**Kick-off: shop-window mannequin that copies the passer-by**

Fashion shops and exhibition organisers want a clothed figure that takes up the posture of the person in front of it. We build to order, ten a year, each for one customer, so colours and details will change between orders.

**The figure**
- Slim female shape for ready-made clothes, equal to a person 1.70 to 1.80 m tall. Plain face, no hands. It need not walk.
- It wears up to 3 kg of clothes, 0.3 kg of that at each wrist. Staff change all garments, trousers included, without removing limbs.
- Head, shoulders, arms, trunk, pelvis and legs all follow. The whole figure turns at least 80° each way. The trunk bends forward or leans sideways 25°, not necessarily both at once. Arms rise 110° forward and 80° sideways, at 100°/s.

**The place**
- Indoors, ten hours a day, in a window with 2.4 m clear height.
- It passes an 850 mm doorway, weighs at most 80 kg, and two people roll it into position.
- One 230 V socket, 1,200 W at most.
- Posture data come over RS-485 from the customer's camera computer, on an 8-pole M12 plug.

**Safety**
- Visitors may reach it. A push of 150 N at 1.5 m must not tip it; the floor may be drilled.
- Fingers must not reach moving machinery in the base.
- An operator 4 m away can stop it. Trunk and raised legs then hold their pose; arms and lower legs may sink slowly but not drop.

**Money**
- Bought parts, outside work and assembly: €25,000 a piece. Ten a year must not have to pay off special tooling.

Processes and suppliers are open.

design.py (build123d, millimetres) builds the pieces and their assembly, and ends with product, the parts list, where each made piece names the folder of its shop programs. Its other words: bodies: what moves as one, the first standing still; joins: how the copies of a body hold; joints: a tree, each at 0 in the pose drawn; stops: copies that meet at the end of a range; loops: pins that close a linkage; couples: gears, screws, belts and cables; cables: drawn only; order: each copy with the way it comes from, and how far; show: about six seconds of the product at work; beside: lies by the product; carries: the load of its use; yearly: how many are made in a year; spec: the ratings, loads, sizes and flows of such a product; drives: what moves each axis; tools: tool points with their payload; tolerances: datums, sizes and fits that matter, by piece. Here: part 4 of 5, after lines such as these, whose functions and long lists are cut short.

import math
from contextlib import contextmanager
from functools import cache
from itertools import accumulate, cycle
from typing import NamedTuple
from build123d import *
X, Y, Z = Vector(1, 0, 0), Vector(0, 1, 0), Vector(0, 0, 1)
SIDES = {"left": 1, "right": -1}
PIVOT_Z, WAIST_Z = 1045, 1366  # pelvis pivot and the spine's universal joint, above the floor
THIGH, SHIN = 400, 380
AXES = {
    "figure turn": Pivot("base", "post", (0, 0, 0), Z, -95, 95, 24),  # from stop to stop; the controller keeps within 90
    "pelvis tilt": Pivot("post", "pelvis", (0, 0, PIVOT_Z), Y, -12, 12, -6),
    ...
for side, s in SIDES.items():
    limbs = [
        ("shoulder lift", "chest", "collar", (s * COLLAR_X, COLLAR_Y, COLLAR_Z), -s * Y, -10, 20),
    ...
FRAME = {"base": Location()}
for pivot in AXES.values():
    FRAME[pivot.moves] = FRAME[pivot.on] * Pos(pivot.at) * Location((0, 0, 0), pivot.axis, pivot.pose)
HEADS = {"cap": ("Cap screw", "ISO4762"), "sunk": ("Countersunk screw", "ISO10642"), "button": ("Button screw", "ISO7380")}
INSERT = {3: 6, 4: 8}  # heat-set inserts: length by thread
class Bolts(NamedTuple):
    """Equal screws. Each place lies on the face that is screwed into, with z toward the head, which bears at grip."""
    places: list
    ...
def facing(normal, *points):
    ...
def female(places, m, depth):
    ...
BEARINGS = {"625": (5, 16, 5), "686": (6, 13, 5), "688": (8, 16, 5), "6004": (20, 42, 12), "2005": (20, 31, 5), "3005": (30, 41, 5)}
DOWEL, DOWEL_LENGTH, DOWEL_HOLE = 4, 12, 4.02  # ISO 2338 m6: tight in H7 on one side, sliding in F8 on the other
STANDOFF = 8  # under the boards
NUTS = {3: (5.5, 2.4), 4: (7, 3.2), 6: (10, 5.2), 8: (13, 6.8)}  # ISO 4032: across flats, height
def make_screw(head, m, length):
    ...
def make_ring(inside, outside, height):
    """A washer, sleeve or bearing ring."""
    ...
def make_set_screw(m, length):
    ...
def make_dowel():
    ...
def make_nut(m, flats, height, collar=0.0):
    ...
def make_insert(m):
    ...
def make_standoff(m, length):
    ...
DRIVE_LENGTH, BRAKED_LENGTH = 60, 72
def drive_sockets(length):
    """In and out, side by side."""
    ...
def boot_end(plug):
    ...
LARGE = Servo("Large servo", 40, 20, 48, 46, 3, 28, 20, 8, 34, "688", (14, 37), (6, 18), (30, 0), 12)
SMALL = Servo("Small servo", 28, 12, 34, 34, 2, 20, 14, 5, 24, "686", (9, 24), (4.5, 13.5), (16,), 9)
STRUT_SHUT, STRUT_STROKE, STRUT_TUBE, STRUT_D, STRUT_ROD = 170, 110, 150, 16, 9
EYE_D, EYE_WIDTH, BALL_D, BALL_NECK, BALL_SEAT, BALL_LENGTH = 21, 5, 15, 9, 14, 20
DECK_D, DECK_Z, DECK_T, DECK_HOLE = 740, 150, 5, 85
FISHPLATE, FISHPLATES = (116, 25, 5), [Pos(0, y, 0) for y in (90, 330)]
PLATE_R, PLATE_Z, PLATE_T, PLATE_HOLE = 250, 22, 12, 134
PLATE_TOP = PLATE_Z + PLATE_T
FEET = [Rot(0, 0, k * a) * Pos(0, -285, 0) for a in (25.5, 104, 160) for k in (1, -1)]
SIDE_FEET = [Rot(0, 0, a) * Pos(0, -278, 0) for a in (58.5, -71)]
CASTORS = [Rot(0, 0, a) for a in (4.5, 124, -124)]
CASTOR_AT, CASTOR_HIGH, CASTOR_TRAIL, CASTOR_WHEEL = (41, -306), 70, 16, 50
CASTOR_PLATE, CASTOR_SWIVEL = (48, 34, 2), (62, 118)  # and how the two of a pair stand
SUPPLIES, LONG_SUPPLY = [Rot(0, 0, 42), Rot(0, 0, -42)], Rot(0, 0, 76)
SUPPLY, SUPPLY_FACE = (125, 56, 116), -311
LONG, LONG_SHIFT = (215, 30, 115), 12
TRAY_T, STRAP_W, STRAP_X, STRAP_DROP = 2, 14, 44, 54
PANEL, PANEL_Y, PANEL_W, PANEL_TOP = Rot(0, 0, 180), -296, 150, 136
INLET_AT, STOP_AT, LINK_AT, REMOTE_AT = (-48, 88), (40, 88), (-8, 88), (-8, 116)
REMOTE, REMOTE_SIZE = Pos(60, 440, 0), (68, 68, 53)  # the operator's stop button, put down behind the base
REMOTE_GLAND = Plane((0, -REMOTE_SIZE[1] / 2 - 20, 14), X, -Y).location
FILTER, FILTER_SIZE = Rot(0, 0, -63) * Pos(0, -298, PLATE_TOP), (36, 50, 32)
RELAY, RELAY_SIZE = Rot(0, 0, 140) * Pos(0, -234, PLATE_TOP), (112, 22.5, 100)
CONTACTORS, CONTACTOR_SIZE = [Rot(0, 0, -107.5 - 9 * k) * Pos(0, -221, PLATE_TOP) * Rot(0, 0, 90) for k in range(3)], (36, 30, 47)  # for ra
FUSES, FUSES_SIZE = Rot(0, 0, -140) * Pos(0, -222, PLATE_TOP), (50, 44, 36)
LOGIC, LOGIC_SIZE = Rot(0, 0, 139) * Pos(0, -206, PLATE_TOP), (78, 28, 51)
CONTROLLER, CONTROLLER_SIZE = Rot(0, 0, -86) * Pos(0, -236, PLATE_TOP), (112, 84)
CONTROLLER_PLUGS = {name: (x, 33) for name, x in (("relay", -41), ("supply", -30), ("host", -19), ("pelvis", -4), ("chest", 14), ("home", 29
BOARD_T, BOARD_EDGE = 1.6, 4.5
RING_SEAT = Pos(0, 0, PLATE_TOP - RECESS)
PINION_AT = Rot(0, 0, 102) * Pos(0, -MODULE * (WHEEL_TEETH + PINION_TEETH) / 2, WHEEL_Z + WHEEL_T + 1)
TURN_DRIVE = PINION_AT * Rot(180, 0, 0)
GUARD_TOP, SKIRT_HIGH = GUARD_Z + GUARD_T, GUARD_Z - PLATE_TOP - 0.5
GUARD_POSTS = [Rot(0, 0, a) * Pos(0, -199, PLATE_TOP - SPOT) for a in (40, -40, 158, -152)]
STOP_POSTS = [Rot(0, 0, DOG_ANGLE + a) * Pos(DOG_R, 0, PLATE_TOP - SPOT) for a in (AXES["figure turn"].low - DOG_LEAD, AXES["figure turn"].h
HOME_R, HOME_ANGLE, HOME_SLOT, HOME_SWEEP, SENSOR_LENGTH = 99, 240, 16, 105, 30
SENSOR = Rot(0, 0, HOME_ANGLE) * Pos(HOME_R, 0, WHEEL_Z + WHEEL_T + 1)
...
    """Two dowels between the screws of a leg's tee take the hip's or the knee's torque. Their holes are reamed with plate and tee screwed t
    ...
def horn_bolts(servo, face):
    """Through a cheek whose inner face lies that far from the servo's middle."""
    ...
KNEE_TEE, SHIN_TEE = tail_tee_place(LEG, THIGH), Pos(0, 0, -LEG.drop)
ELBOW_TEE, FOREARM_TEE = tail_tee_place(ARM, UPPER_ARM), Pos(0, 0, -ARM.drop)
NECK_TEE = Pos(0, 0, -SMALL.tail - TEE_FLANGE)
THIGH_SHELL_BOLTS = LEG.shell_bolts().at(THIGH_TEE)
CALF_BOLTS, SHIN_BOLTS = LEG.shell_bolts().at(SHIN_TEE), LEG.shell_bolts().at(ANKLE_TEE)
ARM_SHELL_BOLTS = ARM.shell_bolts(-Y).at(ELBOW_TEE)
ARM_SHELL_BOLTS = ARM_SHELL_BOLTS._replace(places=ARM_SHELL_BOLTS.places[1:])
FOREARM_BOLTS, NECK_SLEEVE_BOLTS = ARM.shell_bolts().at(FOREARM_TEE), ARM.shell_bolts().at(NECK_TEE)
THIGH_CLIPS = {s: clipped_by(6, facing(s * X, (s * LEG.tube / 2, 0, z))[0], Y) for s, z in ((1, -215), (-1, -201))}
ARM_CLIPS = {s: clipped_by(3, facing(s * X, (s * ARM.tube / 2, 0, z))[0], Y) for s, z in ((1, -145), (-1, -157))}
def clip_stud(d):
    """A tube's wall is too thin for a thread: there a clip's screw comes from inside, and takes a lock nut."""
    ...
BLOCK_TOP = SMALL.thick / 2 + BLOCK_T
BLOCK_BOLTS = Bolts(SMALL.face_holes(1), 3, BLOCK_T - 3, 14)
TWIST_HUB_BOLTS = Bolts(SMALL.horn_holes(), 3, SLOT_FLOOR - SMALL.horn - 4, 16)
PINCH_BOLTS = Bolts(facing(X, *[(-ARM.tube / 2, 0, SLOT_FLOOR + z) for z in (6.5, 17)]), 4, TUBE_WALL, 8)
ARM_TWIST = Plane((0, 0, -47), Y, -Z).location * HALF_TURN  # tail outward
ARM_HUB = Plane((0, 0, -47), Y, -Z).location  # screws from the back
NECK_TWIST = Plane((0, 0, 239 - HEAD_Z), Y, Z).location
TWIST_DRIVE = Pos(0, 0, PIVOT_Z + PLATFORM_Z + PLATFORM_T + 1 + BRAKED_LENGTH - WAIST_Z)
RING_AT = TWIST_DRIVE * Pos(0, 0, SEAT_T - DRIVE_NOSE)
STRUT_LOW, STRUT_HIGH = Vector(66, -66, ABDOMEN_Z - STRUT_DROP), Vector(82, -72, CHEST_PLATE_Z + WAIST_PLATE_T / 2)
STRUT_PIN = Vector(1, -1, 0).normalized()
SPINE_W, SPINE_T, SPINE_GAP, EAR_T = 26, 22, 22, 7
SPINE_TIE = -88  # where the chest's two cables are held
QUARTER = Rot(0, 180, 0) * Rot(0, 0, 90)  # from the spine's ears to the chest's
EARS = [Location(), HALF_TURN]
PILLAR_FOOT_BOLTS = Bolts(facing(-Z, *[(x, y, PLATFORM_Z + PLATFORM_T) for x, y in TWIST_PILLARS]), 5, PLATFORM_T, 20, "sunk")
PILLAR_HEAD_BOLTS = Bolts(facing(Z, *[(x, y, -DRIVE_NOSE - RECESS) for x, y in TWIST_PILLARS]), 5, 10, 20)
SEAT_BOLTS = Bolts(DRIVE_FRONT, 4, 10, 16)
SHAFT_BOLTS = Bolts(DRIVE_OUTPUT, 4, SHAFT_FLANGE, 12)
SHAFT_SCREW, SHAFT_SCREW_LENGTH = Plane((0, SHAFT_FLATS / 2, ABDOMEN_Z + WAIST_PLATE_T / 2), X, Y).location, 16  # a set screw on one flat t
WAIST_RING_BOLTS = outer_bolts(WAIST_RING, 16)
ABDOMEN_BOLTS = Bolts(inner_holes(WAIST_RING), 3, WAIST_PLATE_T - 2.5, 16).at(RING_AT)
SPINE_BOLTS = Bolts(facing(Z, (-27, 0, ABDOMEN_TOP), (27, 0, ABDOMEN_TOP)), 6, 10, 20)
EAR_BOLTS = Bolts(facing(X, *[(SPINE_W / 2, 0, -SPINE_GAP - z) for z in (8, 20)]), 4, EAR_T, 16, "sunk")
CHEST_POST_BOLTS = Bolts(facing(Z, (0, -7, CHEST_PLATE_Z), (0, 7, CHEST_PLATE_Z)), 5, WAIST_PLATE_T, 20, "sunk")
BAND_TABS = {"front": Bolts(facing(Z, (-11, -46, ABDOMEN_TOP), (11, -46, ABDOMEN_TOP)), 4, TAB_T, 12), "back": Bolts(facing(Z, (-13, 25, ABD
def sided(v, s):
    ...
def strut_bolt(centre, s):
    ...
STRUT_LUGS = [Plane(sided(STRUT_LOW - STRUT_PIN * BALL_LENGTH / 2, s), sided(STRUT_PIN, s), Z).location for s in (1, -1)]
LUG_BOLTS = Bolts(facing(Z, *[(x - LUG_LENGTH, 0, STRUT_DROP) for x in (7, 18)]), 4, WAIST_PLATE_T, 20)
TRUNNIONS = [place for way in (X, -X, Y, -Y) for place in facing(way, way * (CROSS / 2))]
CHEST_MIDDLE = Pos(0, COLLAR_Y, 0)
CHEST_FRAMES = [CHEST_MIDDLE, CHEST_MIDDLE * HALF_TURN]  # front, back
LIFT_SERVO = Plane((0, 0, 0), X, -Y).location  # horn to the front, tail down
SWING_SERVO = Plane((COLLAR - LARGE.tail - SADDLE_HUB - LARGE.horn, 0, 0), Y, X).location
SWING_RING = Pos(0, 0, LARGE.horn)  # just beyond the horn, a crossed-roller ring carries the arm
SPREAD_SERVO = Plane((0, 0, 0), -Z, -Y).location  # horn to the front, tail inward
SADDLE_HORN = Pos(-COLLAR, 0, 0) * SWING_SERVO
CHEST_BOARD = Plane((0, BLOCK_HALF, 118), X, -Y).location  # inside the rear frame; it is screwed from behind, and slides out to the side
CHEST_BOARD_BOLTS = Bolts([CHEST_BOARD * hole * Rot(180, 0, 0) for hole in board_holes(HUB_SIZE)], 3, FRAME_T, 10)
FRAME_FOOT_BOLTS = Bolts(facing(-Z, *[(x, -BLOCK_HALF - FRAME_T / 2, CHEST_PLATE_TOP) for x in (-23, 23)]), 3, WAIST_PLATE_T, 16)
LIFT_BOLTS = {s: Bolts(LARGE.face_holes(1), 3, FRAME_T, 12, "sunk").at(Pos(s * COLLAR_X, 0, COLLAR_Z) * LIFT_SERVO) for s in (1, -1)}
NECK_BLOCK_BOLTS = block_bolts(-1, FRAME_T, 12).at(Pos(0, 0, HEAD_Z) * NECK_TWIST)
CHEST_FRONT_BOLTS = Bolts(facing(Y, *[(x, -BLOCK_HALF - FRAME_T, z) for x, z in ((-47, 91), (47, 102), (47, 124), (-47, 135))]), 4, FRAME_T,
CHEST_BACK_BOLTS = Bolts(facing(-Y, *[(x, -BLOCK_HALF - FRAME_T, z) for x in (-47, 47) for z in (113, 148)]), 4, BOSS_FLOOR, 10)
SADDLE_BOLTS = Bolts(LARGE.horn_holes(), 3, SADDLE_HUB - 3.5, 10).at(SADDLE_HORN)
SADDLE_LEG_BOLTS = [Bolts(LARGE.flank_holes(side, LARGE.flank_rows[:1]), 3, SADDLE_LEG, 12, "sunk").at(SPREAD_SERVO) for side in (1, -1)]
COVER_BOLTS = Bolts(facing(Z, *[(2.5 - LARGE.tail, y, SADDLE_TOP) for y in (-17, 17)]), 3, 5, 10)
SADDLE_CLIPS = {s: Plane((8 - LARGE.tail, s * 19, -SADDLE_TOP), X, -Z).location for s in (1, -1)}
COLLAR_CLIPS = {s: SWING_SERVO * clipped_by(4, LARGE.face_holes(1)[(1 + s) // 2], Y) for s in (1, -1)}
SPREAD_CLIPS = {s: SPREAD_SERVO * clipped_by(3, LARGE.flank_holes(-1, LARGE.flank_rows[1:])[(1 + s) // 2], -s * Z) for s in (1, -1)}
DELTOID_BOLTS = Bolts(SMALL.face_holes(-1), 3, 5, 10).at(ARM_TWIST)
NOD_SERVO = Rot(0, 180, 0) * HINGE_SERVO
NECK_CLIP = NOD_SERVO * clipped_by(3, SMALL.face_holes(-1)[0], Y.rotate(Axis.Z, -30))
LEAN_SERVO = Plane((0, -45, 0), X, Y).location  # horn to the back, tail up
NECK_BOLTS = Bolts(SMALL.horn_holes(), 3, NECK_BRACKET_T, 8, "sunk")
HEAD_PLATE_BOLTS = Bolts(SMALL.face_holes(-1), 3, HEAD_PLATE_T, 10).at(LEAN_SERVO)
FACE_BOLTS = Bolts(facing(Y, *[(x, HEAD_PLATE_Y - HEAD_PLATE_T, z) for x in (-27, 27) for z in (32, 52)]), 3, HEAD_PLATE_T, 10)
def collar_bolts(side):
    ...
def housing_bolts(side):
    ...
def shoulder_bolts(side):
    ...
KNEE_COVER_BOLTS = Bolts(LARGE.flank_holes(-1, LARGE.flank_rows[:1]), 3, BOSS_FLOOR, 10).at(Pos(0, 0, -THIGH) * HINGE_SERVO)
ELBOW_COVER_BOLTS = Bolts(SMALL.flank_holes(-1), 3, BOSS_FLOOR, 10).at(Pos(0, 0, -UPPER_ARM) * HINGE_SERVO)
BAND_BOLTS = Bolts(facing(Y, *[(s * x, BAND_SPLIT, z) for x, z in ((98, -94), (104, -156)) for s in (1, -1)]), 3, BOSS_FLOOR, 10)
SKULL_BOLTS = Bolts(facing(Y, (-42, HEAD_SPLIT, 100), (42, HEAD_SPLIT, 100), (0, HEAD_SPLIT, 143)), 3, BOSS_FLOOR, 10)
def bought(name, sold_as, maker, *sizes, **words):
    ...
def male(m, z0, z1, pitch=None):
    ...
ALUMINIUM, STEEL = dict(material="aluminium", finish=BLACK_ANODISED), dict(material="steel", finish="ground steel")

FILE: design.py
for name, bar in (("Cable tie", (POST, POST, 2 * POST_WALL)), ("Spine tie", (SPINE_W, SPINE_T, 0))):
    bought(name, "black nylon harness tie 4.8 wide", make_cable_tie, *bar, grams=1.4, material="PA6", finish="black plastic", flexible=True)
bought("Standoff", "male-female hexagon standoff M3 x 8 + 6", make_standoff, 3, STANDOFF, grams=2, material="brass", finish="brass", threads=male(3, -6, 0) + female([Pos(0, 0, STANDOFF)], 3, 6))
for m in (3, 8):
    bought(f"Nut M{m}", f"ISO4032 M{m}", make_nut, m, *NUTS[m])
for m, collar in ((3, 1.6), (4, 1.8), (6, 1.8)):
    bought(f"Lock nut M{m}", f"ISO10511 M{m}", make_nut, m, *NUTS[m], collar)
bought("Set screw", f"ISO4026 M5x{SHAFT_SCREW_LENGTH}", make_set_screw, 5, SHAFT_SCREW_LENGTH)
bought("Dowel", f"ISO2338 {DOWEL}x{DOWEL_LENGTH}", make_dowel)
bought("Shim", f"shim ring DIN 988 20 x 28 x {SHIM}", make_ring, PIN_D + 0.1, 28, SHIM, grams=1.2, **STEEL)
bought("Friction washer", "self-adhesive rubber washer NBR 70, 6.4 x 18 x 1", make_ring, 6.4, 18, ANKLE_WASHER, material="rubber NBR", finish="black rubber")
for m, length in INSERT.items():
    bought(f"Insert M{m}", f"INSERT M{m}x{length}", make_insert, m)

# ---------------------------------------------------------------- putting it together, in the order of work
PLACES, BODIES, JOINS, DRIVES, LOOPS, STOPS, STEPS = {}, {"base": []}, [], [], [], [], [[]]
CASES = {"figure turn": ("base", TURN_DRIVE * HALF_TURN), "pelvis tilt": ("pelvis", TILT_DRIVE), "neck lean": ("head", LEAN_SERVO)}  # where each drive's case lies
PLUGGED, HELD = {}, {}  # where the leads leave their plugs, and where they lie in clips


def copy_of(piece, body, place=Location()):
    PLACES.setdefault(piece, []).append(FRAME[body] * place)
    BODIES.setdefault(body, []).append(f"{piece}-{len(PLACES[piece])}")
    return BODIES[body][-1]


def point(body, at):
    return tuple((FRAME[body] * Pos(at)).position)


def heading(body, way, place=Location()):
    frame = FRAME[body] * place
    return tuple((frame * Pos(way)).position - frame.position)


def step(names, body, way, place=Location(), travel=80):
    STEPS[-1].append({"put": list(names), "from": heading(body, way, place), "travel": travel} if STEPS[-1] else {"put": list(names)})


def put(piece, body, way=Z, place=Location(), travel=80):
    """One copy, which comes from that way in its own frame."""
    name = copy_of(piece, body, place)
    step([name], body, way, place, travel)
    return name


def screw(body, bolts, *frames, travel=0):
    title, standard = HEADS[bolts.head]
    size = f"M{bolts.m}x{bolts.length}"
    piece = bought(f"{title} {size}", f"{standard} {size}", make_screw, bolts.head, bolts.m, bolts.length)
    for frame in frames or [Location()]:
        names = [copy_of(piece, body, frame * place * Pos(0, 0, bolts.grip)) for place in bolts.places]
        step(names, body, Z, frame * bolts.places[0], travel or bolts.length + 2)
    return names


@contextmanager
def aside(name, body, way, place=Location(), travel=80):
    """What is built on the bench, and then fitted as one."""
    STEPS.append([])
    yield
    steps = STEPS.pop()
    first = not STEPS[-1]
    STEPS[-1] += [{"group": name, "steps": steps}, {"put": [f"@{name}"]} if first else {"put": [f"@{name}"], "from": heading(body, way, place), "travel": travel}]


def fit_drive(kind, joint, place, way, rated, peak, speed, brake=False, output=None):
    """A drive that lies on its joint's axis: its case on the link before, its output on the link after, turned to that link's pin hole."""
    pivot = AXES[joint]
    parts = [copy_of(f"{kind} case", pivot.on, Pos(pivot.at) * place), copy_of(f"{kind} {'horn' if 'servo' in kind else 'output'}", pivot.moves, output or place)]
    step(parts, pivot.on, way, place)
    DRIVES.append({"joint": joint, "by": parts, "rated": rated, "peak": peak, "speed": speed, "brake": brake})
    CASES[joint] = (pivot.on, Pos(pivot.at) * place)
    return parts[0]


def fit_bearing(size, housing, outer_body, inner_body, place, way=Z, join="press"):
    """Into its seat; the place is in the frame of the outer ring's body."""
    rings = [copy_of(f"Bearing {size} outer ring", outer_body, place), copy_of(f"Bearing {size} inner ring", inner_body, FRAME[inner_body].inverse() * FRAME[outer_body] * place)]
    step(rings, outer_body, way, place)
    JOINS.append([rings[0], housing, join])
    return rings[1]


def on_servo(joint, servo, side):
    body, place = CASES[joint]
    return body, place * servo.socket(side)


def fit_idler(servo, case, joint, place):
    pivot = AXES[joint]
    fit_bearing(servo.idler, case, pivot.on, pivot.moves, Pos(pivot.at) * place * Pos(0, 0, -servo.thick / 2), -Z, "glue")


def fit_plug(plug, joint, case, side):
    body, place = on_servo(joint, LARGE, side)
    JOINS.append([put(plug, body, Z, place), case, "snap"])
    PLUGGED[joint, side] = (body, place * boot_end(plug))


def fit_clip(name, d, body, place, on_tube=False):
    bolt = clip_bolt(d)
    if on_tube:
        screw(body, clip_stud(d), place, travel=40)
    put(f"P-clip {d}", body, Z, place)
    if on_tube:
        put(f"Lock nut M{bolt.m}", body, Z, place * bolt.places[0] * Pos(0, 0, bolt.grip))
    else:
        screw(body, bolt, place)
    HELD.setdefault(name, [body]).append(place * Pos(0, 0, d / 2 + CLIP_T))


def fit_dowels(tee_, body, place):
    names = [copy_of("Dowel", body, place * hole * Pos(0, 0, CHEEK_T - DOWEL_LENGTH)) for hole in leg_dowels(1)]
    step(names, body, X, place)
    JOINS.extend([name, tee_, "press"] for name in names)


def fit_inserts(shell, body, bolts):
    names = [copy_of(f"Insert M{bolts.m}", body, place) for place in bolts.places]
    step(names, body, Z, bolts.places[0])
    JOINS.extend([name, shell, "press"] for name in names)  # knurled, and melted in with a hot iron


def fit_board(piece, body, place, size):
    step([copy_of("Standoff", body, place * hole) for hole in board_holes(size)], body, Z, place)
    put(piece, body, Z, place * Pos(0, 0, STANDOFF))
    screw(body, Bolts(board_holes(size), 3, BOARD_T, 6), place * Pos(0, 0, STANDOFF))


# The ranges are each joint's own. The joints are open, so the controller keeps the limbs off the post, the deck and each other.
# It also keeps the band off the pelvis: beyond 5 degrees of pelvis tilt, each degree more takes 5 from the trunk's twist.
# The ankles are set by hand, as the shoes need, and their angles are keyed in at dressing.
JOINTS = [{"name": name, "type": "hinge", "on": p.on, "moves": p.moves, "at": point(p.on, p.at), "axis": heading(p.on, p.axis), "range": [p.low - p.pose, p.high - p.pose]} for name, p in AXES.items()]
JOINT = {joint["name"]: joint for joint in JOINTS}


def idle(name, on, moves, place, kind="hinge", **words):
    """A joint about the z of a place, which nothing drives directly."""
    FRAME[moves] = FRAME[on] * place
    JOINTS.append({"name": name, "type": kind, "on": on, "moves": moves, "at": point(moves, (0, 0, 0)), "axis": heading(moves, Z), **words})


def fit_earth(place):
    """The washer's teeth bite through the paint."""
    put("Toothed washer", "base", Z, place)
    put("Earth terminal", "base", Z, place * Pos(0, 0, EARTH_T))


def behind(stud):
    return stud.places[0] * Rot(180, 0, 0)


def fit_earth_stud(stud):
    screw("base", stud)
    fit_earth(behind(stud))
    put("Lock nut M4", "base", Z, behind(stud) * Pos(0, 0, 2 * EARTH_T))


def tie_on(piece, body, bar, *heights):
    ties = [copy_of(piece, body, Pos(0, 0, z)) for z in heights]
    STEPS[-1].append({"put": ties, "in_place": "tied"})
    JOINS.extend([tie, bar, "tie"] for tie in ties)

def build_base():
    with aside("base frame", "base", Z):
        put("Base plate", "base")
        for k, turn in enumerate(CASTORS):
            with aside(f"castor pair {k + 1}", "base", -Z):
                put("Castor bracket", "base", Z, turn)
                for i, seat_ in enumerate(CASTOR_SEATS):
                    name, place = f"castor {2 * k + i + 1}", turn * seat_
                    idle(f"{name} swivel", "base", f"{name} fork", place * Rot(0, 0, CASTOR_SWIVEL[i]))
                    idle(f"{name} roll", f"{name} fork", f"{name} wheel", CASTOR_AXLE)
                    step([copy_of("Castor head", "base", place), copy_of("Castor fork", f"{name} fork"), copy_of("Castor wheel", f"{name} wheel", CASTOR_AXLE.inverse())], "base", -Z)
                    for hole in CASTOR_BOLTS.places:  # slipped in from the side; the wheel is swivelled out of the driver's way
                        screw("base", CASTOR_BOLTS._replace(places=[hole]), place)
                        STEPS[-1][-1] = {"put": STEPS[-1][-1]["put"], "path": [(0, 0, -CASTOR_BOLTS.length - 1), heading("base", X * hole.position.X, place), (0, 0, -CASTOR_HIGH)]}
            screw("base", BRACKET_BOLTS, turn)
        for turn, tray_, supply, bolts in (*[(turn, "Supply tray", "Drive supply", SUPPLY_BOLTS) for turn in SUPPLIES], (LONG_SUPPLY, "Long tray", "Servo supply", LONG_BOLTS)):
            put(tray_, "base", -Z, turn)
            screw("base", TRAY_BOLTS, turn)
            put(supply, "base", Z, turn)
            screw("base", bolts, turn)
        for place in STRAPS:
            put("Supply strap", "base", Z, place)
            screw("base", STRAP_BOLTS, place)
        for k, place in enumerate(FEET + SIDE_FEET):
            with aside(f"levelling foot {k + 1}", "base", -Z):
                put("Levelling foot", "base", Z, place)
                put("Nut M8", "base", Z, place * Pos(0, 0, PLATE_Z - NUTS[8][1]))
            put(*(("Deck pillar", "base", Z, place) if k < len(FEET) else ("Nut M8", "base", Z, place * Pos(0, 0, PLATE_TOP))))
        posts = []
        for place, hole in zip(STOP_POSTS, STOP_BOLTS.places):
            posts.append(put("Stop post", "base", Z, place))
            screw("base", STOP_BOLTS._replace(places=[hole]))
    step([copy_of("Base ring outer", "base", RING_SEAT), copy_of("Base ring inner", "post", RING_SEAT)], "base", Z)
    screw("base", BASE_RING_BOLTS)
    for place in SPACER_BOLTS.at(PINION_AT).places:
        put("Drive spacer", "base", Z, place)
    put("Pinion guard", "base", Z, PINION_AT)
    put("Bearing spacer", "post")
    with aside("turn wheel", "post", Z):
        put("Turn wheel", "post")
        dog = screw("post", DOG_BOLT)[0]
    STOPS.extend({"joint": "figure turn", "at": end, "between": [dog, post]} for end, post in zip(JOINT["figure turn"]["range"], posts))
    screw("post", WHEEL_BOLTS)
    for place in GUARD_POSTS:
        put("Drive spacer", "base", Z, place)
    with aside("wheel guard", "base", Z):
        JOINS.append([put("Wheel guard", "base"), put("Guard skirt", "base", -Z), "weld"])  # TIG stitches, outside
    screw("base", GUARD_BOLTS)
    put("Home sensor", "base", Z, SENSOR)
    put("Sensor nut", "base", Z, SENSOR * Pos(0, 0, GUARD_TOP - SENSOR.position.Z))
    put("Harness block", "base", Z, CLAMP)
    put("Harness cap", "base", Z, CLAMP)
    screw("base", CLAMP_BOLTS, CLAMP)
    for run, (d, _, _) in CLIPS.items():
        for place in clip_places(run):
            fit_clip(run, d, "base", place)
    idle("turn pinion", "base", "pinion", TURN_DRIVE)
    with aside("turn drive", "base", Z):
        put("Turn drive plate", "base", Z, TURN_DRIVE)
        parts = [copy_of("Actuator case", *CASES["figure turn"]), copy_of("Actuator output", "pinion")]
        step(parts, "base", Z)
        screw("base", FRONT_BOLTS, TURN_DRIVE)
        put("Turn pinion", "pinion")
        screw("pinion", PINION_BOLTS)
    DRIVES.append({"joint": "figure turn", "by": parts, "rated": 65, "peak": 190, "speed": 30, "brake": False})
    screw("base", SPACER_BOLTS, PINION_AT)
    for piece, place, size in (("Mains filter", FILTER, FILTER_SIZE), ("Safety relay", RELAY, RELAY_SIZE), ("Fuse block", FUSES, FUSES_SIZE), ("Logic supply", LOGIC, LOGIC_SIZE),
                               ("Relay fuse", RELAY_FUSE, RELAY_FUSE_SIZE), *(("Contactor", place, CONTACTOR_SIZE) for place in CONTACTORS)):
        put(piece, "base", Z, place)
        screw("base", lug_bolts(size)._replace(length=6) if piece == "Relay fuse" else lug_bolts(size), place)
    for run, places in POST_CLIPS.items():
        for place in places:
            put("Lead post", "base", Z, place * clip_bolt(7).places[0] * Pos(0, 0, -LEAD_POST))
            fit_clip(run, 7, "base", place)
    for place in EARTH_BOLTS.places:
        fit_earth(place)
    screw("base", EARTH_BOLTS)
    fit_board("Controller board", "base", CONTROLLER, CONTROLLER_SIZE)
    with aside("rear panel", "base", Z):
        panel = put("Rear panel", "base", Z, PANEL)
        JOINS.append([put("Mains inlet", "base", Z, PANEL * on_panel(INLET_AT)), panel, "snap"])
        button = PANEL * on_panel(STOP_AT)
        idle("stop button", "base", "stop head", button, "slide", range=[-5, 0])
        step([copy_of("Stop button body", "base", button), copy_of("Stop button head", "stop head")], "base", Z, button)
        put("Stop button nut", "base", -Z, button * Pos(0, 0, -TRAY_T - 6))
        for piece, at in (("Data socket", LINK_AT), ("Stop socket", REMOTE_AT)):
            put(piece, "base", Z, PANEL * on_panel(at))
            put("Data socket nut", "base", -Z, PANEL * on_panel(at) * Pos(0, 0, -TRAY_T - 3))
        fit_earth_stud(PANEL_STUD.at(PANEL))
    screw("base", PANEL_BOLTS, PANEL)
    with aside("post", "post", Z):
        post = [put("Post flange", "post"), put("Post", "post")]
        JOINS.append([*post, "weld"])  # a MIG fillet all round, in a jig that holds it square
    screw("post", FLANGE_BOLTS)
    tie_on("Cable tie", "post", post[1], *TIES)
    with aside("deck", "base", Z):
        put("Deck", "base")
        fit_earth_stud(DECK_STUD)
    STEPS[-1][-1] = {"put": ["@deck"], "path": [(0, 0, DECK_T), (0, -DECK_D / 2 - POST, 0)]}
    screw("base", DECK_BOLTS.at(*FEET))
    with aside("deck strip", "base", Y, travel=DECK_D / 2):
        put("Deck strip", "base")
        for place in FISHPLATES:
            put("Fishplate", "base", -Z, place)
            screw("base", STRIP_BOLTS, place)
    screw("base", FISH_BOLTS.at(*FISHPLATES))
    trim = copy_of("Edge trim", "base")
    STEPS[-1].append({"put": [trim], "in_place": "wound"})  # a cut length, pushed onto the edge bit by bit; its lips grip the sheet
    idle("remote stop button", "base", "remote head", REMOTE * Pos(0, 0, REMOTE_SIZE[2]), "slide", range=[-5, 0])
    step([copy_of("Remote stop box", "base", REMOTE), copy_of("Remote stop head", "remote head")], "base", Z)


def crank_pin():
    """Where the tilt link meets its crank, in the pelvis' frame."""
    fixed = (Rot(0, -AXES["pelvis tilt"].pose, 0) * Pos(LINK_PIN)).position
    span = fixed - CRANK_AXIS
    along = (CRANK**2 - LINK**2 + span.length**2) / (2 * span.length)
    return fixed, CRANK_AXIS + span.normalized() * along + span.normalized().cross(Y) * math.sqrt(CRANK**2 - along**2)


def build_pelvis():
    pivot, ahead = Pos(0, 0, PIVOT_Z), lambda y: Plane.XZ.offset(y).location
    width = BEARINGS["6004"][2]
    put("Post plug", "post")
    put("Clevis plate", "post", -Y, pivot * HALF_TURN)
    screw("post", CLEVIS_BOLTS, HALF_TURN)
    put("Pivot pin", "post", Y, pivot)
    put("Shim", "post", Z, pivot * ahead(-POST / 2))
    put("Pivot collar", "post", Z, pivot * ahead(SHIM - POST / 2))
    with aside("pelvis hub", "pelvis", -Y):
        hub = put("Pelvis hub", "pelvis")
        fit_bearing("6004", hub, "pelvis", "post", ahead(-HUB_HALF))
        put("Pivot sleeve", "post", Z, pivot * ahead(width - HUB_HALF))
        fit_bearing("6004", hub, "pelvis", "post", ahead(HUB_HALF - width))
        put("Bearing retainer", "pelvis", -Y)
        screw("pelvis", RETAINER_BOLTS)
    put("Pivot collar", "post", Z, pivot * ahead(HUB_HALF))
    put("Shim", "post", Z, pivot * ahead(POST / 2 - SHIM))
    put("Clevis plate", "post", -Y, pivot)
    screw("post", CLEVIS_BOLTS)
    put("Pivot cap", "post", Z, pivot * ahead(POST / 2 + CLEVIS_T))
    screw("post", PIN_BOLT, pivot)
    with aside("hips", "pelvis", Z):
        put("Pelvis plate", "pelvis")
        for (side, s), hip in zip(SIDES.items(), HIPS):
            yoke, cross, flip = f"{side} hip yoke", f"{side} hip cross", Rot(0, 90 - 90 * s, 0)
            fit_drive("Actuator", f"{side} hip twist", HIP_TWIST, -Z, 12, 36, 60)
            screw("pelvis", FRONT_BOLTS, hip * HIP_TWIST)
            with aside(f"{side} hip yoke", yoke, -Z):
                put("Hip yoke", yoke)
                fit_drive("Braked actuator", f"{side} hip spread", HIP_SPREAD * Rot(0, 0, 90 * s), -Z, 12, 36, 60, True, flip * HIP_SPREAD)
                screw(yoke, SPREAD_BOLTS)
            screw(yoke, YOKE_BOLTS, HIP_TWIST)
            put("Hip cross", cross, -Y, flip)
            screw(cross, YOKE_BOLTS, HIP_SPREAD)
            output = Rot(0, 0, 90 - 90 * s) * HIP_SWING
            fit_drive("Braked actuator", f"{side} hip swing", output * HALF_TURN, Z, 12, 36, 60, True, output)
            screw(cross, SWING_BOLTS, flip)
        fit_board("Hub board", "pelvis", PELVIS_BOARD, HUB_SIZE)
    screw("pelvis", WING_BOLTS)
    fixed, pin = crank_pin()
    idle("tilt crank", "pelvis", "tilt crank", Plane(TILT_DRIVE.position, (pin - CRANK_AXIS).cross(Y), Y).location)
    idle("tilt link", "tilt crank", "tilt link", FRAME["tilt crank"].inverse() * FRAME["pelvis"] * Plane(pin + Y * LINK_Y, fixed - pin, -Y).location)
    for place in TILT_BOLTS.places:
        put("Tilt spacer", "pelvis", Z, place)
    put("Link spacer", "post", Z, pivot * LINK_BOLT.places[0])
    with aside("tilt drive", "pelvis", -Y):
        put("Tilt plate", "pelvis")
        parts = [copy_of("Braked actuator case", "pelvis", TILT_DRIVE), copy_of("Braked actuator output", "tilt crank")]
        step(parts, "pelvis", -Y)
        screw("pelvis", FRONT_BOLTS, TILT_DRIVE)
        put("Tilt crank", "tilt crank")
        screw("tilt crank", CRANK_BOLTS)
        put("Link spacer", "tilt crank", Z, CRANK_PIN.places[0])
        with aside("tilt link", "tilt link", -Z):
            link = put("Tilt link", "tilt link")
            fit_bearing("625", link, "tilt link", "tilt crank", Location(), Z)
            fit_bearing("625", link, "tilt link", "post", Pos(LINK, 0, 0), -Z)
        screw("tilt crank", CRANK_PIN)
    DRIVES.append({"joint": "pelvis tilt", "by": parts, "rated": 25, "peak": 34, "speed": 30, "brake": True})  # its driver is limited to what the brake holds
    screw("pelvis", TILT_BOLTS)
    screw("post", LINK_BOLT, pivot)
    LOOPS.append({"between": ["tilt link", "post"], "at": point("tilt link", (LINK, 0, LINK_T / 2)), "axis": heading("post", Y)})


def build_hinge(limb, name, joint):
    """The fork of a knee or an elbow, with its tube."""
    body, at = AXES[joint].moves, Pos(0, 0, -limb.drop)
    put(f"{name} horn cheek", body, X)
    screw(body, horn_bolts(limb.servo, limb.fork), HINGE_SERVO)
    with aside(f"{body} tube", body, -X):
        part = put("Leg tee" if limb is LEG else "Arm tee", body, Z, at)
        if limb is LEG:
            fit_dowels(part, body, at)
        put("Shin tube" if limb is LEG else "Forearm tube", body, -Z)
        screw(body, limb.side_bolts(), at)
    screw(body, limb.head_bolts(1), at)
    put(f"{name} idler cheek", body, -X)
    screw(body, limb.head_bolts(-1), at)


def build_leg(side, s):
    thigh, shin, foot, flip = f"{side} thigh", f"{side} shin", f"{side} foot", Rot(0, 0, 90 - 90 * s)
    with aside(f"{side} leg", thigh, s * X):
        fit_dowels(put("Leg tee", thigh, Z, THIGH_TEE), thigh, flip * THIGH_TEE)
        put("Thigh plate", thigh, X, flip)
        screw(thigh, THIGH_TEE_BOLTS, flip)
        put("Thigh tube", thigh, -Z)
        screw(thigh, LEG.side_bolts(), THIGH_TEE)
        fit_clip(thigh, 6, thigh, THIGH_CLIPS[s], on_tube=True)
        put(f"{side.title()} thigh shell", thigh, -Z)
        screw(thigh, THIGH_SHELL_BOLTS)
        with aside(f"{side} knee servo", thigh, -Z):
            case = fit_drive(LARGE.name, f"{side} knee", HINGE_SERVO, Z, 8, 16, 90)
            fit_idler(LARGE, case, f"{side} knee", HINGE_SERVO)
            put("Knee tee", thigh, -Z, KNEE_TEE)
            screw(thigh, LEG.tail_bolts(), KNEE_TEE)
        screw(thigh, LEG.side_bolts(), KNEE_TEE)
        put("Knee cover", thigh, -Z)
        screw(thigh, KNEE_COVER_BOLTS)
        build_hinge(LEG, "Knee", f"{side} knee")
        put("Calf shell", shin, -Z)
        screw(shin, CALF_BOLTS)
        link = put("Ankle link", shin, Z, ANKLE_TEE)
        screw(shin, LEG.side_bolts(), ANKLE_TEE)
        put("Shin shell", shin, -Z)
        screw(shin, SHIN_BOLTS)
        washers = [put("Friction washer", shin, Z, place) for k in (1, -1) for place in facing(k * X, (k * LEG.plug / 2, 0, -SHIN))]
        JOINS.extend([washer, link, "glue"] for washer in washers)
        sole = put(f"{side.title()} foot", foot, -Z)
        put("Lock nut M6", foot, Z, flip * ANKLE_BOLT.places[0] * Rot(180, 0, 0))
        screw(foot, ANKLE_BOLT, flip)
    screw(thigh, THIGH_BOLTS, flip)
    ankle = JOINT[f"{side} ankle"]
    ankle["holds_by"] = [washers[0], sole]  # both washers hold, and the bolt sets how hard
    ankle["after"] = {name: angle - AXES[name].pose for name, angle in ((f"{side} hip spread", 8), (f"{side} hip swing", 40))}  # with the foot clear of the deck
    STOPS.extend({"joint": ankle["name"], "at": end, "between": [link, sole]} for end in ankle["range"])


def fit_strut(side, s):
    """One of the two linear actuators: together they bend the trunk, against each other they lean it."""
    low, high = Vector(point("abdomen", sided(STRUT_LOW, s))), Vector(point("chest", sided(STRUT_HIGH, s)))
    way, length = (high - low).normalized(), (high - low).length
    place = Plane(low, (Vector(heading("abdomen", sided(STRUT_PIN, s))) * s).cross(way), way).location
    case, rod = f"{side} waist actuator", f"{side} waist rod"
    idle(f"{side} waist eye", "abdomen", case, FRAME["abdomen"].inverse() * place, "ball", range=[-25, 25])
    idle(f"{side} waist stroke", case, rod, Pos(0, 0, length), "slide", range=[STRUT_SHUT - length, STRUT_SHUT + STRUT_STROKE - length])
    parts = [copy_of("Waist actuator case", case), copy_of("Waist actuator rod", rod)]
    balls = [copy_of("Waist actuator ball", body, strut_bolt(centre, s).places[0] * Pos(0, 0, BALL_LENGTH / 2)) for body, centre in (("abdomen", STRUT_LOW), ("chest", STRUT_HIGH))]
    step(parts + balls, "abdomen", sided(STRUT_PIN, s))
    screw("abdomen", strut_bolt(STRUT_LOW, s))
    LOOPS.append({"between": [rod, "chest"], "at": tuple(high), "axis": tuple(way), "type": "ball"})
    return parts


def build_waist():
    pivot, waist = Pos(0, 0, PIVOT_Z), Pos(0, 0, WAIST_Z)
    with aside("twist frame", "post", Z):
        put("Twist platform", "post", Z, pivot)
        for hole in PILLAR_FOOT_BOLTS.places:
            put("Twist pillar", "post", Z, pivot * Pos(hole.position))
            screw("post", PILLAR_FOOT_BOLTS._replace(places=[hole]), pivot)
    screw("post", PLATFORM_BOLTS, pivot)
    for half, way in (("front", -Y), ("back", Y)):
        put(f"Pelvis {half}", "pelvis", way)
        screw("pelvis", PELVIS_TABS[half])
    with aside("twist drive", "post", Z):
        fit_drive("Braked actuator", "trunk twist", TWIST_DRIVE, Z, 12, 16, 60, True)  # its driver is limited to what the brake holds
        put("Twist shaft", "abdomen", Z, TWIST_DRIVE)
        screw("abdomen", SHAFT_BOLTS, TWIST_DRIVE)
        put("Twist seat", "post", Z, waist * TWIST_DRIVE)
        screw("post", SEAT_BOLTS, waist * TWIST_DRIVE)
    screw("post", PILLAR_HEAD_BOLTS, waist * TWIST_DRIVE)
    step([copy_of("Waist ring outer", "post", waist * RING_AT), copy_of("Waist ring inner", "abdomen", RING_AT)], "post", Z)
    screw("post", WAIST_RING_BOLTS, waist * RING_AT)
    with aside("abdomen plate", "abdomen", Z):
        put("Abdomen plate", "abdomen")
        for place in STRUT_LUGS:
            put("Strut lug", "abdomen", -Z, place)
            screw("abdomen", LUG_BOLTS, place)
    put("Set screw", "abdomen", Z, SHAFT_SCREW * Pos(0, 0, SHAFT_SCREW_LENGTH), travel=40)  # the plate follows the shaft, and only then is screwed to the ring
    screw("abdomen", ABDOMEN_BOLTS)
    spine = put("Spine", "abdomen")
    screw("abdomen", SPINE_BOLTS)
    tie_on("Spine tie", "abdomen", spine, SPINE_TIE)
    # Both actuators drive both axes, and one is named for each; the torques are the pair's, at its shortest lever
    for (side, s), (joint, other, rated) in zip(SIDES.items(), (("trunk bend", "trunk lean", 23), ("trunk lean", "trunk bend", 32))):
        DRIVES.append({"joint": joint, "with": other, "by": fit_strut(side, s), "rated": rated, "peak": 2 * rated, "speed": 45, "brake": True})
    with aside("band front", "abdomen", -Y):
        fit_inserts(put("Band front", "abdomen"), "abdomen", BAND_BOLTS)
    put("Band back", "abdomen", Y)
    screw("abdomen", BAND_BOLTS)
    for bolts in BAND_TABS.values():
        screw("abdomen", bolts, travel=120)


def build_twist(joint, place, hub_place):
    """Servo, block, bearing and hub of an arm's twist or the neck's turn."""
    pivot = AXES[joint]
    at = Pos(pivot.at) * place
    fit_drive(SMALL.name, joint, place, Z, 2, 4.5, 120, output=hub_place)
    part = put("Twist block", pivot.on, Z, at)
    screw(pivot.on, BLOCK_BOLTS, at)
    with aside(f"{joint} hub", pivot.moves, Z, hub_place):
        hub = put("Twist hub", pivot.moves, Z, hub_place)
        JOINS.append([hub, fit_bearing("2005", part, pivot.on, pivot.moves, at * Pos(0, 0, BLOCK_TOP - BEARINGS["2005"][2]), -Z, "glue"), "glue"])
    screw(pivot.moves, TWIST_HUB_BOLTS, hub_place)


def build_shoulder(side, s):
    collar, shoulder, fork, flip = f"{side} collar", f"{side} shoulder", f"{side} arm fork", Rot(0, 0, 90 - 90 * s)
    with aside(f"{side} shoulder", collar, s * X):
        swing = fit_drive(LARGE.name, f"{side} shoulder swing", flip * SADDLE_HORN, -Z, 8, 16, 120)
        housing = put("Swing housing", collar, Z, flip * SWING_SERVO)
        with aside(f"{side} saddle", shoulder, s * X):
            saddle = put("Shoulder saddle", shoulder, X, flip)
            JOINS.append([saddle, fit_bearing("3005", housing, collar, shoulder, flip * SWING_SERVO * SWING_RING, -Z, "glue"), "glue"])
        screw(shoulder, SADDLE_BOLTS, flip)
        with aside(f"{side} spread servo", shoulder, s * X):
            case = fit_drive(LARGE.name, f"{side} shoulder spread", flip * SPREAD_SERVO, Z, 8, 16, 120)
            fit_idler(LARGE, case, f"{side} shoulder spread", flip * SPREAD_SERVO)
        for bolts in SADDLE_LEG_BOLTS:
            screw(shoulder, bolts, flip)
        for joint, servo, plugs in ((f"{side} shoulder swing", swing, {1: side.title(), -1: side.title()}), (f"{side} shoulder spread", case, {1: side.title(), -1: "Low"})):
            for k, kind in plugs.items():
                fit_plug(f"{kind} plug", joint, servo, k)
        fit_clip(f"{side} collar", 4, collar, flip * COLLAR_CLIPS[s])
        fit_clip(f"{side} saddle", 4, shoulder, flip * SADDLE_CLIPS[s])
        fit_clip(f"{side} spread", 3, shoulder, flip * SPREAD_CLIPS[s])
        with aside(f"{side} twist unit", fork, s * X):
            build_twist(f"{side} arm twist", flip * ARM_TWIST, ARM_HUB)
            put("Deltoid cover", fork, Z, flip)
            screw(fork, DELTOID_BOLTS, flip)
        put("Shoulder horn cheek", fork, -Y, flip)
        screw(fork, horn_bolts(LARGE, LARGE.horn), flip * SPREAD_SERVO)
        screw(fork, shoulder_bolts(1), flip)
        put("Shoulder idler cheek", fork, Y, flip)
        screw(fork, shoulder_bolts(-1), flip)
    put("Collar horn cheek", collar, -Y, flip)
    screw(collar, horn_bolts(LARGE, LARGE.horn), flip * LIFT_SERVO)
    screw(collar, collar_bolts(1), flip)
    screw(collar, housing_bolts(1), flip * SWING_SERVO)
    put("Collar idler cheek", collar, Y, flip)
    screw(collar, collar_bolts(-1), flip)
    screw(collar, housing_bolts(-1), flip * SWING_SERVO)

def build_chest():
    with aside("chest", "chest", Z):
        put("Chest post", "chest")
        put("Chest plate", "chest")
        screw("chest", CHEST_POST_BOLTS)
        with aside("chest frame", "chest", Z):
            put("Chest frame", "chest", -Y, CHEST_FRAMES[1])
            for side, s in SIDES.items():
                with aside(f"{side} lift servo", "chest", -Y):
                    place = Rot(0, 0, 90 - 90 * s) * LIFT_SERVO
                    case = fit_drive(LARGE.name, f"{side} shoulder lift", place, Z, 8, 16, 60)
                    fit_idler(LARGE, case, f"{side} shoulder lift", place)
                screw("chest", LIFT_BOLTS[-s], CHEST_FRAMES[1])  # its lead is plugged in now, while the frame is open
            with aside("neck twist unit", "chest", -Y):
                build_twist("neck turn", NECK_TWIST, NECK_TWIST)
            screw("chest", NECK_BLOCK_BOLTS, CHEST_FRAMES[1])
            put("Chest frame", "chest", -Y, CHEST_FRAMES[0])
            for bolts in (*LIFT_BOLTS.values(), NECK_BLOCK_BOLTS):
                screw("chest", bolts, CHEST_FRAMES[0])
        screw("chest", FRAME_FOOT_BOLTS, *CHEST_FRAMES)
        with aside("chest hub", "chest", X, travel=120):
            place = CHEST_MIDDLE * CHEST_BOARD * Pos(0, 0, STANDOFF)
            put("Chest board", "chest", Z, place)
            for hole in board_holes(HUB_SIZE):
                put("Standoff", "chest", Z, place * hole * Rot(180, 0, 0))
                put("Nut M3", "chest", Z, place * hole * Pos(0, 0, BOARD_T))
        screw("chest", CHEST_BOARD_BOLTS, CHEST_MIDDLE)
        for side, s in SIDES.items():
            build_shoulder(side, s)
        with aside("waist cross", "waist cross", -Z):
            cross = put("Cross block", "waist cross")
            pins = [put("Trunnion", "waist cross", Z, place) for place in TRUNNIONS]
            JOINS.extend([pin, cross, "press"] for pin in pins)
        for pin, place in zip(pins[2:], EARS):
            fit_ear("chest", place * QUARTER, pin)
    for pin, place in zip(pins, EARS):
        fit_ear("abdomen", place, pin)
    for s in SIDES.values():
        screw("chest", strut_bolt(STRUT_HIGH, s))


def fit_ear(body, place, pin):
    with aside(f"ear on {pin}", body, X, place):
        ear = put("Spine ear", body, X, place)
        JOINS.append([fit_bearing("688", ear, body, "waist cross", place * facing(X, (SPINE_W / 2, 0, 0))[0], -Z), pin, "press"])
    screw(body, EAR_BOLTS, place)


def build_head():
    with aside("neck", "neck", Z):
        fit_drive(SMALL.name, "neck nod", NOD_SERVO, Z, 2, 4.5, 90)
        put("Elbow tee", "neck", -Z, NECK_TEE)
        screw("neck", ARM.tail_bolts(), NECK_TEE)
        put("Neck tube", "neck", -Z)
        screw("neck", ARM.side_bolts(), NECK_TEE)
        fit_clip("neck", 3, "neck", NECK_CLIP)
        put("Neck sleeve", "neck", -Z)
        screw("neck", NECK_SLEEVE_BOLTS)
    screw("neck", PINCH_BOLTS, NECK_TWIST)
    with aside("lean servo", "neck cross", -X):
        parts = [copy_of("Small servo horn", "neck cross", LEAN_SERVO), copy_of("Small servo case", "head", LEAN_SERVO)]
        step(parts, "head", Z)
        put("Neck bracket", "neck cross", Y)
        screw("neck cross", NECK_BOLTS, LEAN_SERVO)
        put("Head plate", "head", -Y)
        screw("head", HEAD_PLATE_BOLTS)
    DRIVES.append({"joint": "neck lean", "by": parts, "rated": 2, "peak": 4.5, "speed": 90, "brake": False})
    screw("neck cross", NECK_BOLTS, NOD_SERVO)
    with aside("face", "head", -Y):
        face = put("Face", "head")
        fit_inserts(face, "head", FACE_BOLTS)
        fit_inserts(face, "head", SKULL_BOLTS)
    screw("head", FACE_BOLTS)
    put("Skull", "head", Y)
    screw("head", SKULL_BOLTS)


def build_arm(side):
    arm, forearm = f"{side} upper arm", f"{side} forearm"
    with aside(f"{side} arm", arm, -Z):
        case = fit_drive(SMALL.name, f"{side} elbow", HINGE_SERVO, Z, 2, 4.5, 150)
        fit_idler(SMALL, case, f"{side} elbow", HINGE_SERVO)
        put("Elbow tee", arm, -Z, ELBOW_TEE)
        screw(arm, ARM.tail_bolts(), ELBOW_TEE)
        put("Upper arm tube", arm, Z)
        screw(arm, ARM.side_bolts(), ELBOW_TEE)
        fit_clip(arm, 3, arm, ARM_CLIPS[SIDES[side]], on_tube=True)
        put(f"{side.title()} arm shell", arm, Z, travel=220)
        screw(arm, ARM_SHELL_BOLTS)
        put("Elbow cover", arm, -Z)
        screw(arm, ELBOW_COVER_BOLTS)
        build_hinge(ARM, "Elbow", f"{side} elbow")
        put("Forearm shell", forearm, -Z)
        screw(forearm, FOREARM_BOLTS)
    screw(arm, PINCH_BOLTS, ARM_HUB)


def dress_trunk():
    with aside("chest front", "chest", -Y):
        fit_inserts(put("Chest front", "chest"), "chest", CHEST_FRONT_BOLTS.at(CHEST_FRAMES[0]))
    screw("chest", CHEST_FRONT_BOLTS, CHEST_FRAMES[0], travel=120)
    put("Chest back", "chest", Y)
    screw("chest", CHEST_BACK_BOLTS, CHEST_FRAMES[1])
    for side, s in SIDES.items():
        flip = Rot(0, 0, 90 - 90 * s)
        put("Shoulder cover", f"{side} shoulder", Z, flip)
        screw(f"{side} shoulder", COVER_BOLTS, flip)


build_base()
build_pelvis()
for side, s in SIDES.items():
    build_leg(side, s)
build_waist()
build_chest()
build_head()
for side in SIDES:
    build_arm(side)
dress_trunk()


# ---------------------------------------------------------------- electrics
# Mains, 230 V 6 A: switched inlet with a slow 10 A fuse, filter, then from supply to supply in 3 x 1 mm2, which earths their cases.
# The inlet's earth has its own stud in the base plate; from a second one, a lead each bonds the rear panel and the deck.
# All drives take 24 V. Each pair of currents is with every drive of that line at its rated torque, and with all at their peak at once, which lasts 3 s at most.
# A leg takes 9 and 25.5 A, an arm 4 and 8.2 A; tilt and twist together 5 and 6.6 A, as they are limited; the turn drive 2.5 and 7.5 A.
# Rail A, 20 A and 40 A for 5 s (Drive supply-2): left leg, tilt and twist, 14 and 32 A, through a 25 A fuse and 4 mm2 to the pelvis hub.
# Rail B, the same (Drive supply-1): right leg and waist, 12 and 31.5 A, through a 25 A fuse and 4 mm2 to the pelvis hub; the turn drive through 7.5 A and 0.75 mm2.
# Rail C, 14.6 A and 29 A for 5 s (Servo supply): shoulder lifts, arms and neck, 12.5 and 26 A, through a 20 A fuse and 2.5 mm2 to both poles of the chest hub.
# Logic, 5 V 5 A (Logic supply): through the controller's 1 A fuse, the controller, the home sensor and the safety relay's enable input, 0.3 A.
# Switchgear, 24 V (Servo supply, ahead of its contactor): 2.5 mm2 to a 2 A fuse of its own, then 0.5 mm2 to the safety relay and the three coils, 11.5 W or 0.5 A.
# On the hubs each plug has a blade fuse, and two contacts a pole: 20 A for a leg (1.5 mm2), 7.5 A for all others (0.5 mm2 at least). These leads are of silicone.
# So the pelvis' Hub board has two fuses of 20 A, and the Chest board only such of 7.5 A: rail C's supply opens one with 14.6 A, and an arm's 8.2 A for 3 s doesn't.
# A leg's current passes through its planetary actuators, whose plugs take 20 A, as its fuse does, and 30 A for 5 s. Servos and waist actuators have the 10 A bus plug.
# The remote stop stands at hand height where the operator is, and lies in series with the button on the panel; unplugged, it stops the robot too.
# Their two channels open the safety relay, whose contacts drop the contactors of rails A, B and C; their auxiliary contacts close its feedback loop.
# The eight spring brakes then hold trunk, pelvis and legs; arms and knees sink on their 300:1 and 350:1 gears.
# Each drive holds its own driver, encoder and brake output. The controller runs five RS-485 buses: one a limb, and one for trunk and neck.
# The turn drive's encoder repeats every 60 degrees of the figure, so after each start the figure turns slowly to the end of the home slot.
# A limb's cable carries its rail and one pair, and runs from drive to drive. The camera's computer stands apart, on the data socket.
# Each cable ends in a latching plug with a boot, or in a screw terminal; it is drawn up to its socket's face
CABLES = []


def cable(d, start, *ways):
    """From one socket (body, place) along runs of (body, points...) to another. Where it is held, a place gives its way too."""
    *runs, (last, end) = ways
    marks = [(body, at) for body, *points in [start, *runs, (last, end * Rot(180, 0, 0))] for at in points]
    stops = [Vector(point(body, at.position if isinstance(at, Location) else at)) for body, at in marks]
    legs = [(b - a).normalized() for a, b in zip(stops, stops[1:])]
    tangents = [heading(body, Z, at) if isinstance(at, Location) else tuple((legs[k - 1] + legs[k]).normalized()) for k, (body, at) in enumerate(marks)]
    CABLES.append({"d": d, "finish": "black rubber", "through": [[body, tuple(at), way] for (body, _), at, way in zip(marks, stops, tangents)]})


def terminal(place, at, way, body="base"):
    return body, place * facing(way, at)[0]


def on_drive(joint, k):
    body, place = CASES[joint]
    return body, place * drive_sockets(DRIVE_LENGTH if joint.endswith(("figure turn", "hip twist")) else BRAKED_LENGTH)[k]


def hub_top(body):
    return (PELVIS_BOARD if body == "pelvis" else CHEST_MIDDLE * CHEST_BOARD) * Pos(0, 0, STANDOFF + BOARD_T)


def on_hub(body, plug):
    return terminal(hub_top(body), (*HUB_PLUGS[plug], 0), Z, body)


def on_inlet(body, y=0):
    return terminal(hub_top(body) * Pos(HUB_INLET), (0, y, 6), -X, body)


def on_controller(plug):
    return terminal(CONTROLLER, (*CONTROLLER_PLUGS[plug], STANDOFF + BOARD_T), Z)


def on_relay(x):
    return terminal(RELAY, (x, RELAY_SIZE[1] / 2, RELAY_SIZE[2] - 14), Y)


def on_relay_fuse(x):
    return terminal(RELAY_FUSE, (x, 0, RELAY_FUSE_SIZE[2]), Z)


def on_contactor(rail, x, y=0):
    return terminal(CONTACTORS["ABC".index(rail)], (x, y, CONTACTOR_SIZE[2]), Z)


def on_coil(rail, y):
    return terminal(CONTACTORS["ABC".index(rail)], (-CONTACTOR_SIZE[0] / 2, y, CONTACTOR_SIZE[2] - 12), -X)


def on_fuses(x, y):
    return terminal(FUSES, (x, y, FUSES_SIZE[2]), Z)


def in_clips(run, *ways):
    """Through each clip of a run, that way."""
    body, *places = HELD[run]
    return body, *(place * facing(way, (0, 0, 0))[0] for place, way in zip(places, cycle(ways)))


def in_clamp(name):
    return "base", *(CLAMP * place for place in facing(X, *[(k * CLAMP_SIZE[0] / 2, HARNESS_CABLES[name][1], 0) for k in (-1, 1)]))


def on_supply(k, x, z):
    return terminal(SUPPLIES[k], (x, SUPPLY_FACE + SUPPLY[1], z), Y)


def on_long_supply(z):
    return terminal(LONG_SUPPLY, (LONG_SHIFT + LONG[0] / 2, SUPPLY_FACE + LONG[1] / 2, z), X)


def behind_long_supply(z):
    """Its mains terminals face inward."""
    return terminal(LONG_SUPPLY, (LONG_SHIFT + LONG[0] / 2 - 24, SUPPLY_FACE + LONG[1], z), Y)


def on_post(name):
    return "post", *facing(Z, *[(-POST / 2 - HARNESS / 2, HARNESS_CABLES[name][2], z) for z in TIES])


def on_earth(stud, way):
    """A stud's ring terminal, whose lead leaves that way."""
    return terminal(stud, way * 4.5 + Z * 1.5 * EARTH_T, way + Z)


def on_spine(y):
    return "abdomen", *facing(Z, (-(SPINE_W + HARNESS) / 2, y, SPINE_TIE))


def mirror_run(s, body, *points):
    return body, *((s * x, y, z) for x, y, z in points)


# Under the deck. Every mains lead is clipped, on the rim of the wheel guard or on posts, and nothing there moves.
cable(7, terminal(PANEL * on_panel(INLET_AT), (0, 10, -24), -Z), ("base", (26, 209, 91)), in_clips("inlet", -Y), ("base", (-184, -80, 95), (-225, -115, 105)), terminal(FILTER, (0, 14, FILTER_SIZE[2]), Z))
cable(3, terminal(PANEL * on_panel(INLET_AT), (0, -16, -24), -Z), ("base", (48, 244, 68), (38, 214, 55)), on_earth(EARTH_BOLTS.places[0], X))
cable(3, on_earth(EARTH_BOLTS.places[1], Y), ("base", (-17, 232, 48), (-3, 266, 45)), on_earth(behind(PANEL_STUD.at(PANEL)), X))
cable(3, on_earth(EARTH_BOLTS.places[1], -X), ("base", (-44, 210, 62), (-51, 229, 95), (-50, 222, 122)), on_earth(behind(DECK_STUD), X))
cable(7, terminal(FILTER, (0, -14, FILTER_SIZE[2]), Z), ("base", (-267, -143, 96)), in_clips("filter", Y), ("base", (-202, -126, 110), (-183, -145, 115)), on_supply(1, -26, 118))
cable(7, on_supply(1, 26, 118), ("base", (-105, -173, 101)), in_clips("mains", -Y), ("base", (104, -173, 101)), on_supply(0, -26, 118))
cable(7, on_supply(0, 26, 118), ("base", (183, -144, 114)), in_clips("servo supply", -Y), ("base", (262, 14, 108)), behind_long_supply(108))
cable(7, behind_long_supply(126), ("base", (262, 36, 116)), in_clips("logic supply", Y, -Y), ("base", (156, 136, 107)), terminal(LOGIC, (-16, 0, LOGIC_SIZE[2]), Z))
# The rails run from their supplies to the contactors, and from those to their fuses.
cable(9, on_supply(1, 0, 96), ("base", (-149, -129, 106), (-163, -31, 121), (-183, 34, 123)), on_contactor("A", 11))
cable(9, on_supply(0, 0, 96), ("base", (120, -148, 94)), in_clips("rail B", Y), ("base", (-146, 4, 96), (-167, 53, 120), (-181, 82, 109)), on_contactor("B", 11))
cable(8, on_long_supply(60), ("base", (330, 96, 70), (294, 132, 84), (210, 126, 91), (128, 99, 92)), in_clips("rail C", -Y), ("base", (-76, 123, 90), (-123, 89, 110), (-148, 94, 113), (-168, 117, 101)), on_contactor("C", 8))
cable(9, on_contactor("A", -11), ("base", (-211, 88, 124), (-182, 137, 139), (-149, 179, 116)), on_fuses(-19, -14))
cable(9, on_contactor("B", -11), ("base", (-193, 121, 121), (-159, 171, 115)), on_fuses(-9, -14))
cable(8, on_contactor("C", -11), ("base", (-183, 142, 102), (-171, 159, 109), (-158, 175, 98)), on_fuses(1, -14))
# The switchgear's feed, and the lead that runs from coil to coil.
cable(7, on_long_supply(122), ("base", (324, 86, 122), (301, 119, 123), (235, 118, 128), (159, 109, 133)), on_relay_fuse(-6))
cable(4, on_relay_fuse(7), ("base", (128, 135, 119)), on_relay(-4))
cable(5, on_relay(30), ("base", (80, 162, 120), (-40, 150, 129), (-130, 140, 133), (-162, 137, 112)), on_contactor("C", -1, 11))
cable(3, on_coil("C", -3), ("base", (-219, 133, 69)), on_coil("B", 3))
cable(3, on_coil("B", -3), ("base", (-236, 98, 69)), on_coil("A", 3))
cable(5, on_fuses(-18, 16), ("base", (-98, 162, 106), (21, 168, 104), (117, 95, 112), (148, 54, 115)), on_drive("figure turn", 1))
cable(5, ("base", REMOTE * REMOTE_GLAND), ("base", (49, 363, 25), (19, 364, 71), (9, 344, 107)), terminal(PANEL * on_panel(REMOTE_AT), (0, 0, 13), Z))
cable(4, terminal(PANEL * on_panel(REMOTE_AT), (0, 0, -13), -Z), ("base", (2, 241, 112), (-22, 225, 100)), terminal(PANEL * on_panel(STOP_AT), (0, 4.5, -47), -Z))
cable(5, terminal(PANEL * on_panel(STOP_AT), (0, -3, -47), -Z), ("base", (-32, 212, 93), (10, 183, 115), (76, 179, 120)), on_relay(44))
cable(4, terminal(LOGIC, (24, 0, LOGIC_SIZE[2]), Z), ("base", (104, 160, 105), (44, 127, 93), (-89, 90, 86), (-161, 31, 102), (-195, 17, 82)), on_controller("supply"))
cable(5, terminal(PANEL * on_panel(LINK_AT), (0, 0, -13), -Z), ("base", (-3, 206, 92), (-61, 110, 93), (-141, 30, 84), (-179, 8, 88), (-197, 3, 74)), on_controller("host"))
cable(4, on_relay(16), ("base", (90, 147, 118), (-60, 108, 101), (-148, 66, 96), (-179, 43, 96), (-199, 29, 78)), on_controller("relay"))
cable(4, on_controller("turn"), ("base", (-192, -62, 90), (-119, -99, 100), (59, -109, 96), (134, -19, 109), (153, 13, 114)), on_drive("figure turn", 0))
cable(3, terminal(SENSOR, (0, 0, SENSOR_LENGTH), Z), ("base", (-67, -83, 118), (-150, -56, 102), (-191, -45, 87)), on_controller("home"))
# Through the clamp, up through the deck, and along the post.
cable(9, on_fuses(-6, 16), ("base", (-130, 135, 111), (-135, 109, 124), (-147, 43, 110)), in_clamp("rail A"), ("base", (-30, 26, 136)), ("post", (-40, 30, 329)), on_post("rail A"),
      ("post", (-25, 36, 930), (-17, 63, 975)), ("pelvis", (-34, 86, -21), (-72, 87, 27), (-66, 72, 60)), on_inlet("pelvis", 4.5))
cable(9, on_fuses(6, 16), ("base", (-143, 125, 120), (-143, 88, 133), (-145, 27, 113)), in_clamp("rail B"), ("base", (-44, 7, 127)), ("post", (-52, 21, 328)), on_post("rail B"),
      ("post", (-29, 25, 937), (-25, 55, 982)), ("pelvis", (-39, 75, -31), (-69, 86, 2), (-79, 74, 38), (-60, 59, 65)), on_inlet("pelvis", -4.5))
cable(6, on_controller("pelvis"), ("base", (-185, -9, 88), (-151, -4, 101)), in_clamp("pelvis bus"), ("base", (-37, -2, 147)), ("post", (-59, -2, 330)), on_post("pelvis bus"),
      ("post", (-33, 13, 949)), ("pelvis", (-37, 30, -23), (-41, 40, 26), (-64, 41, 57), (-69, 40, 105), (-30, 44, 112)), on_hub("pelvis", "bus"))
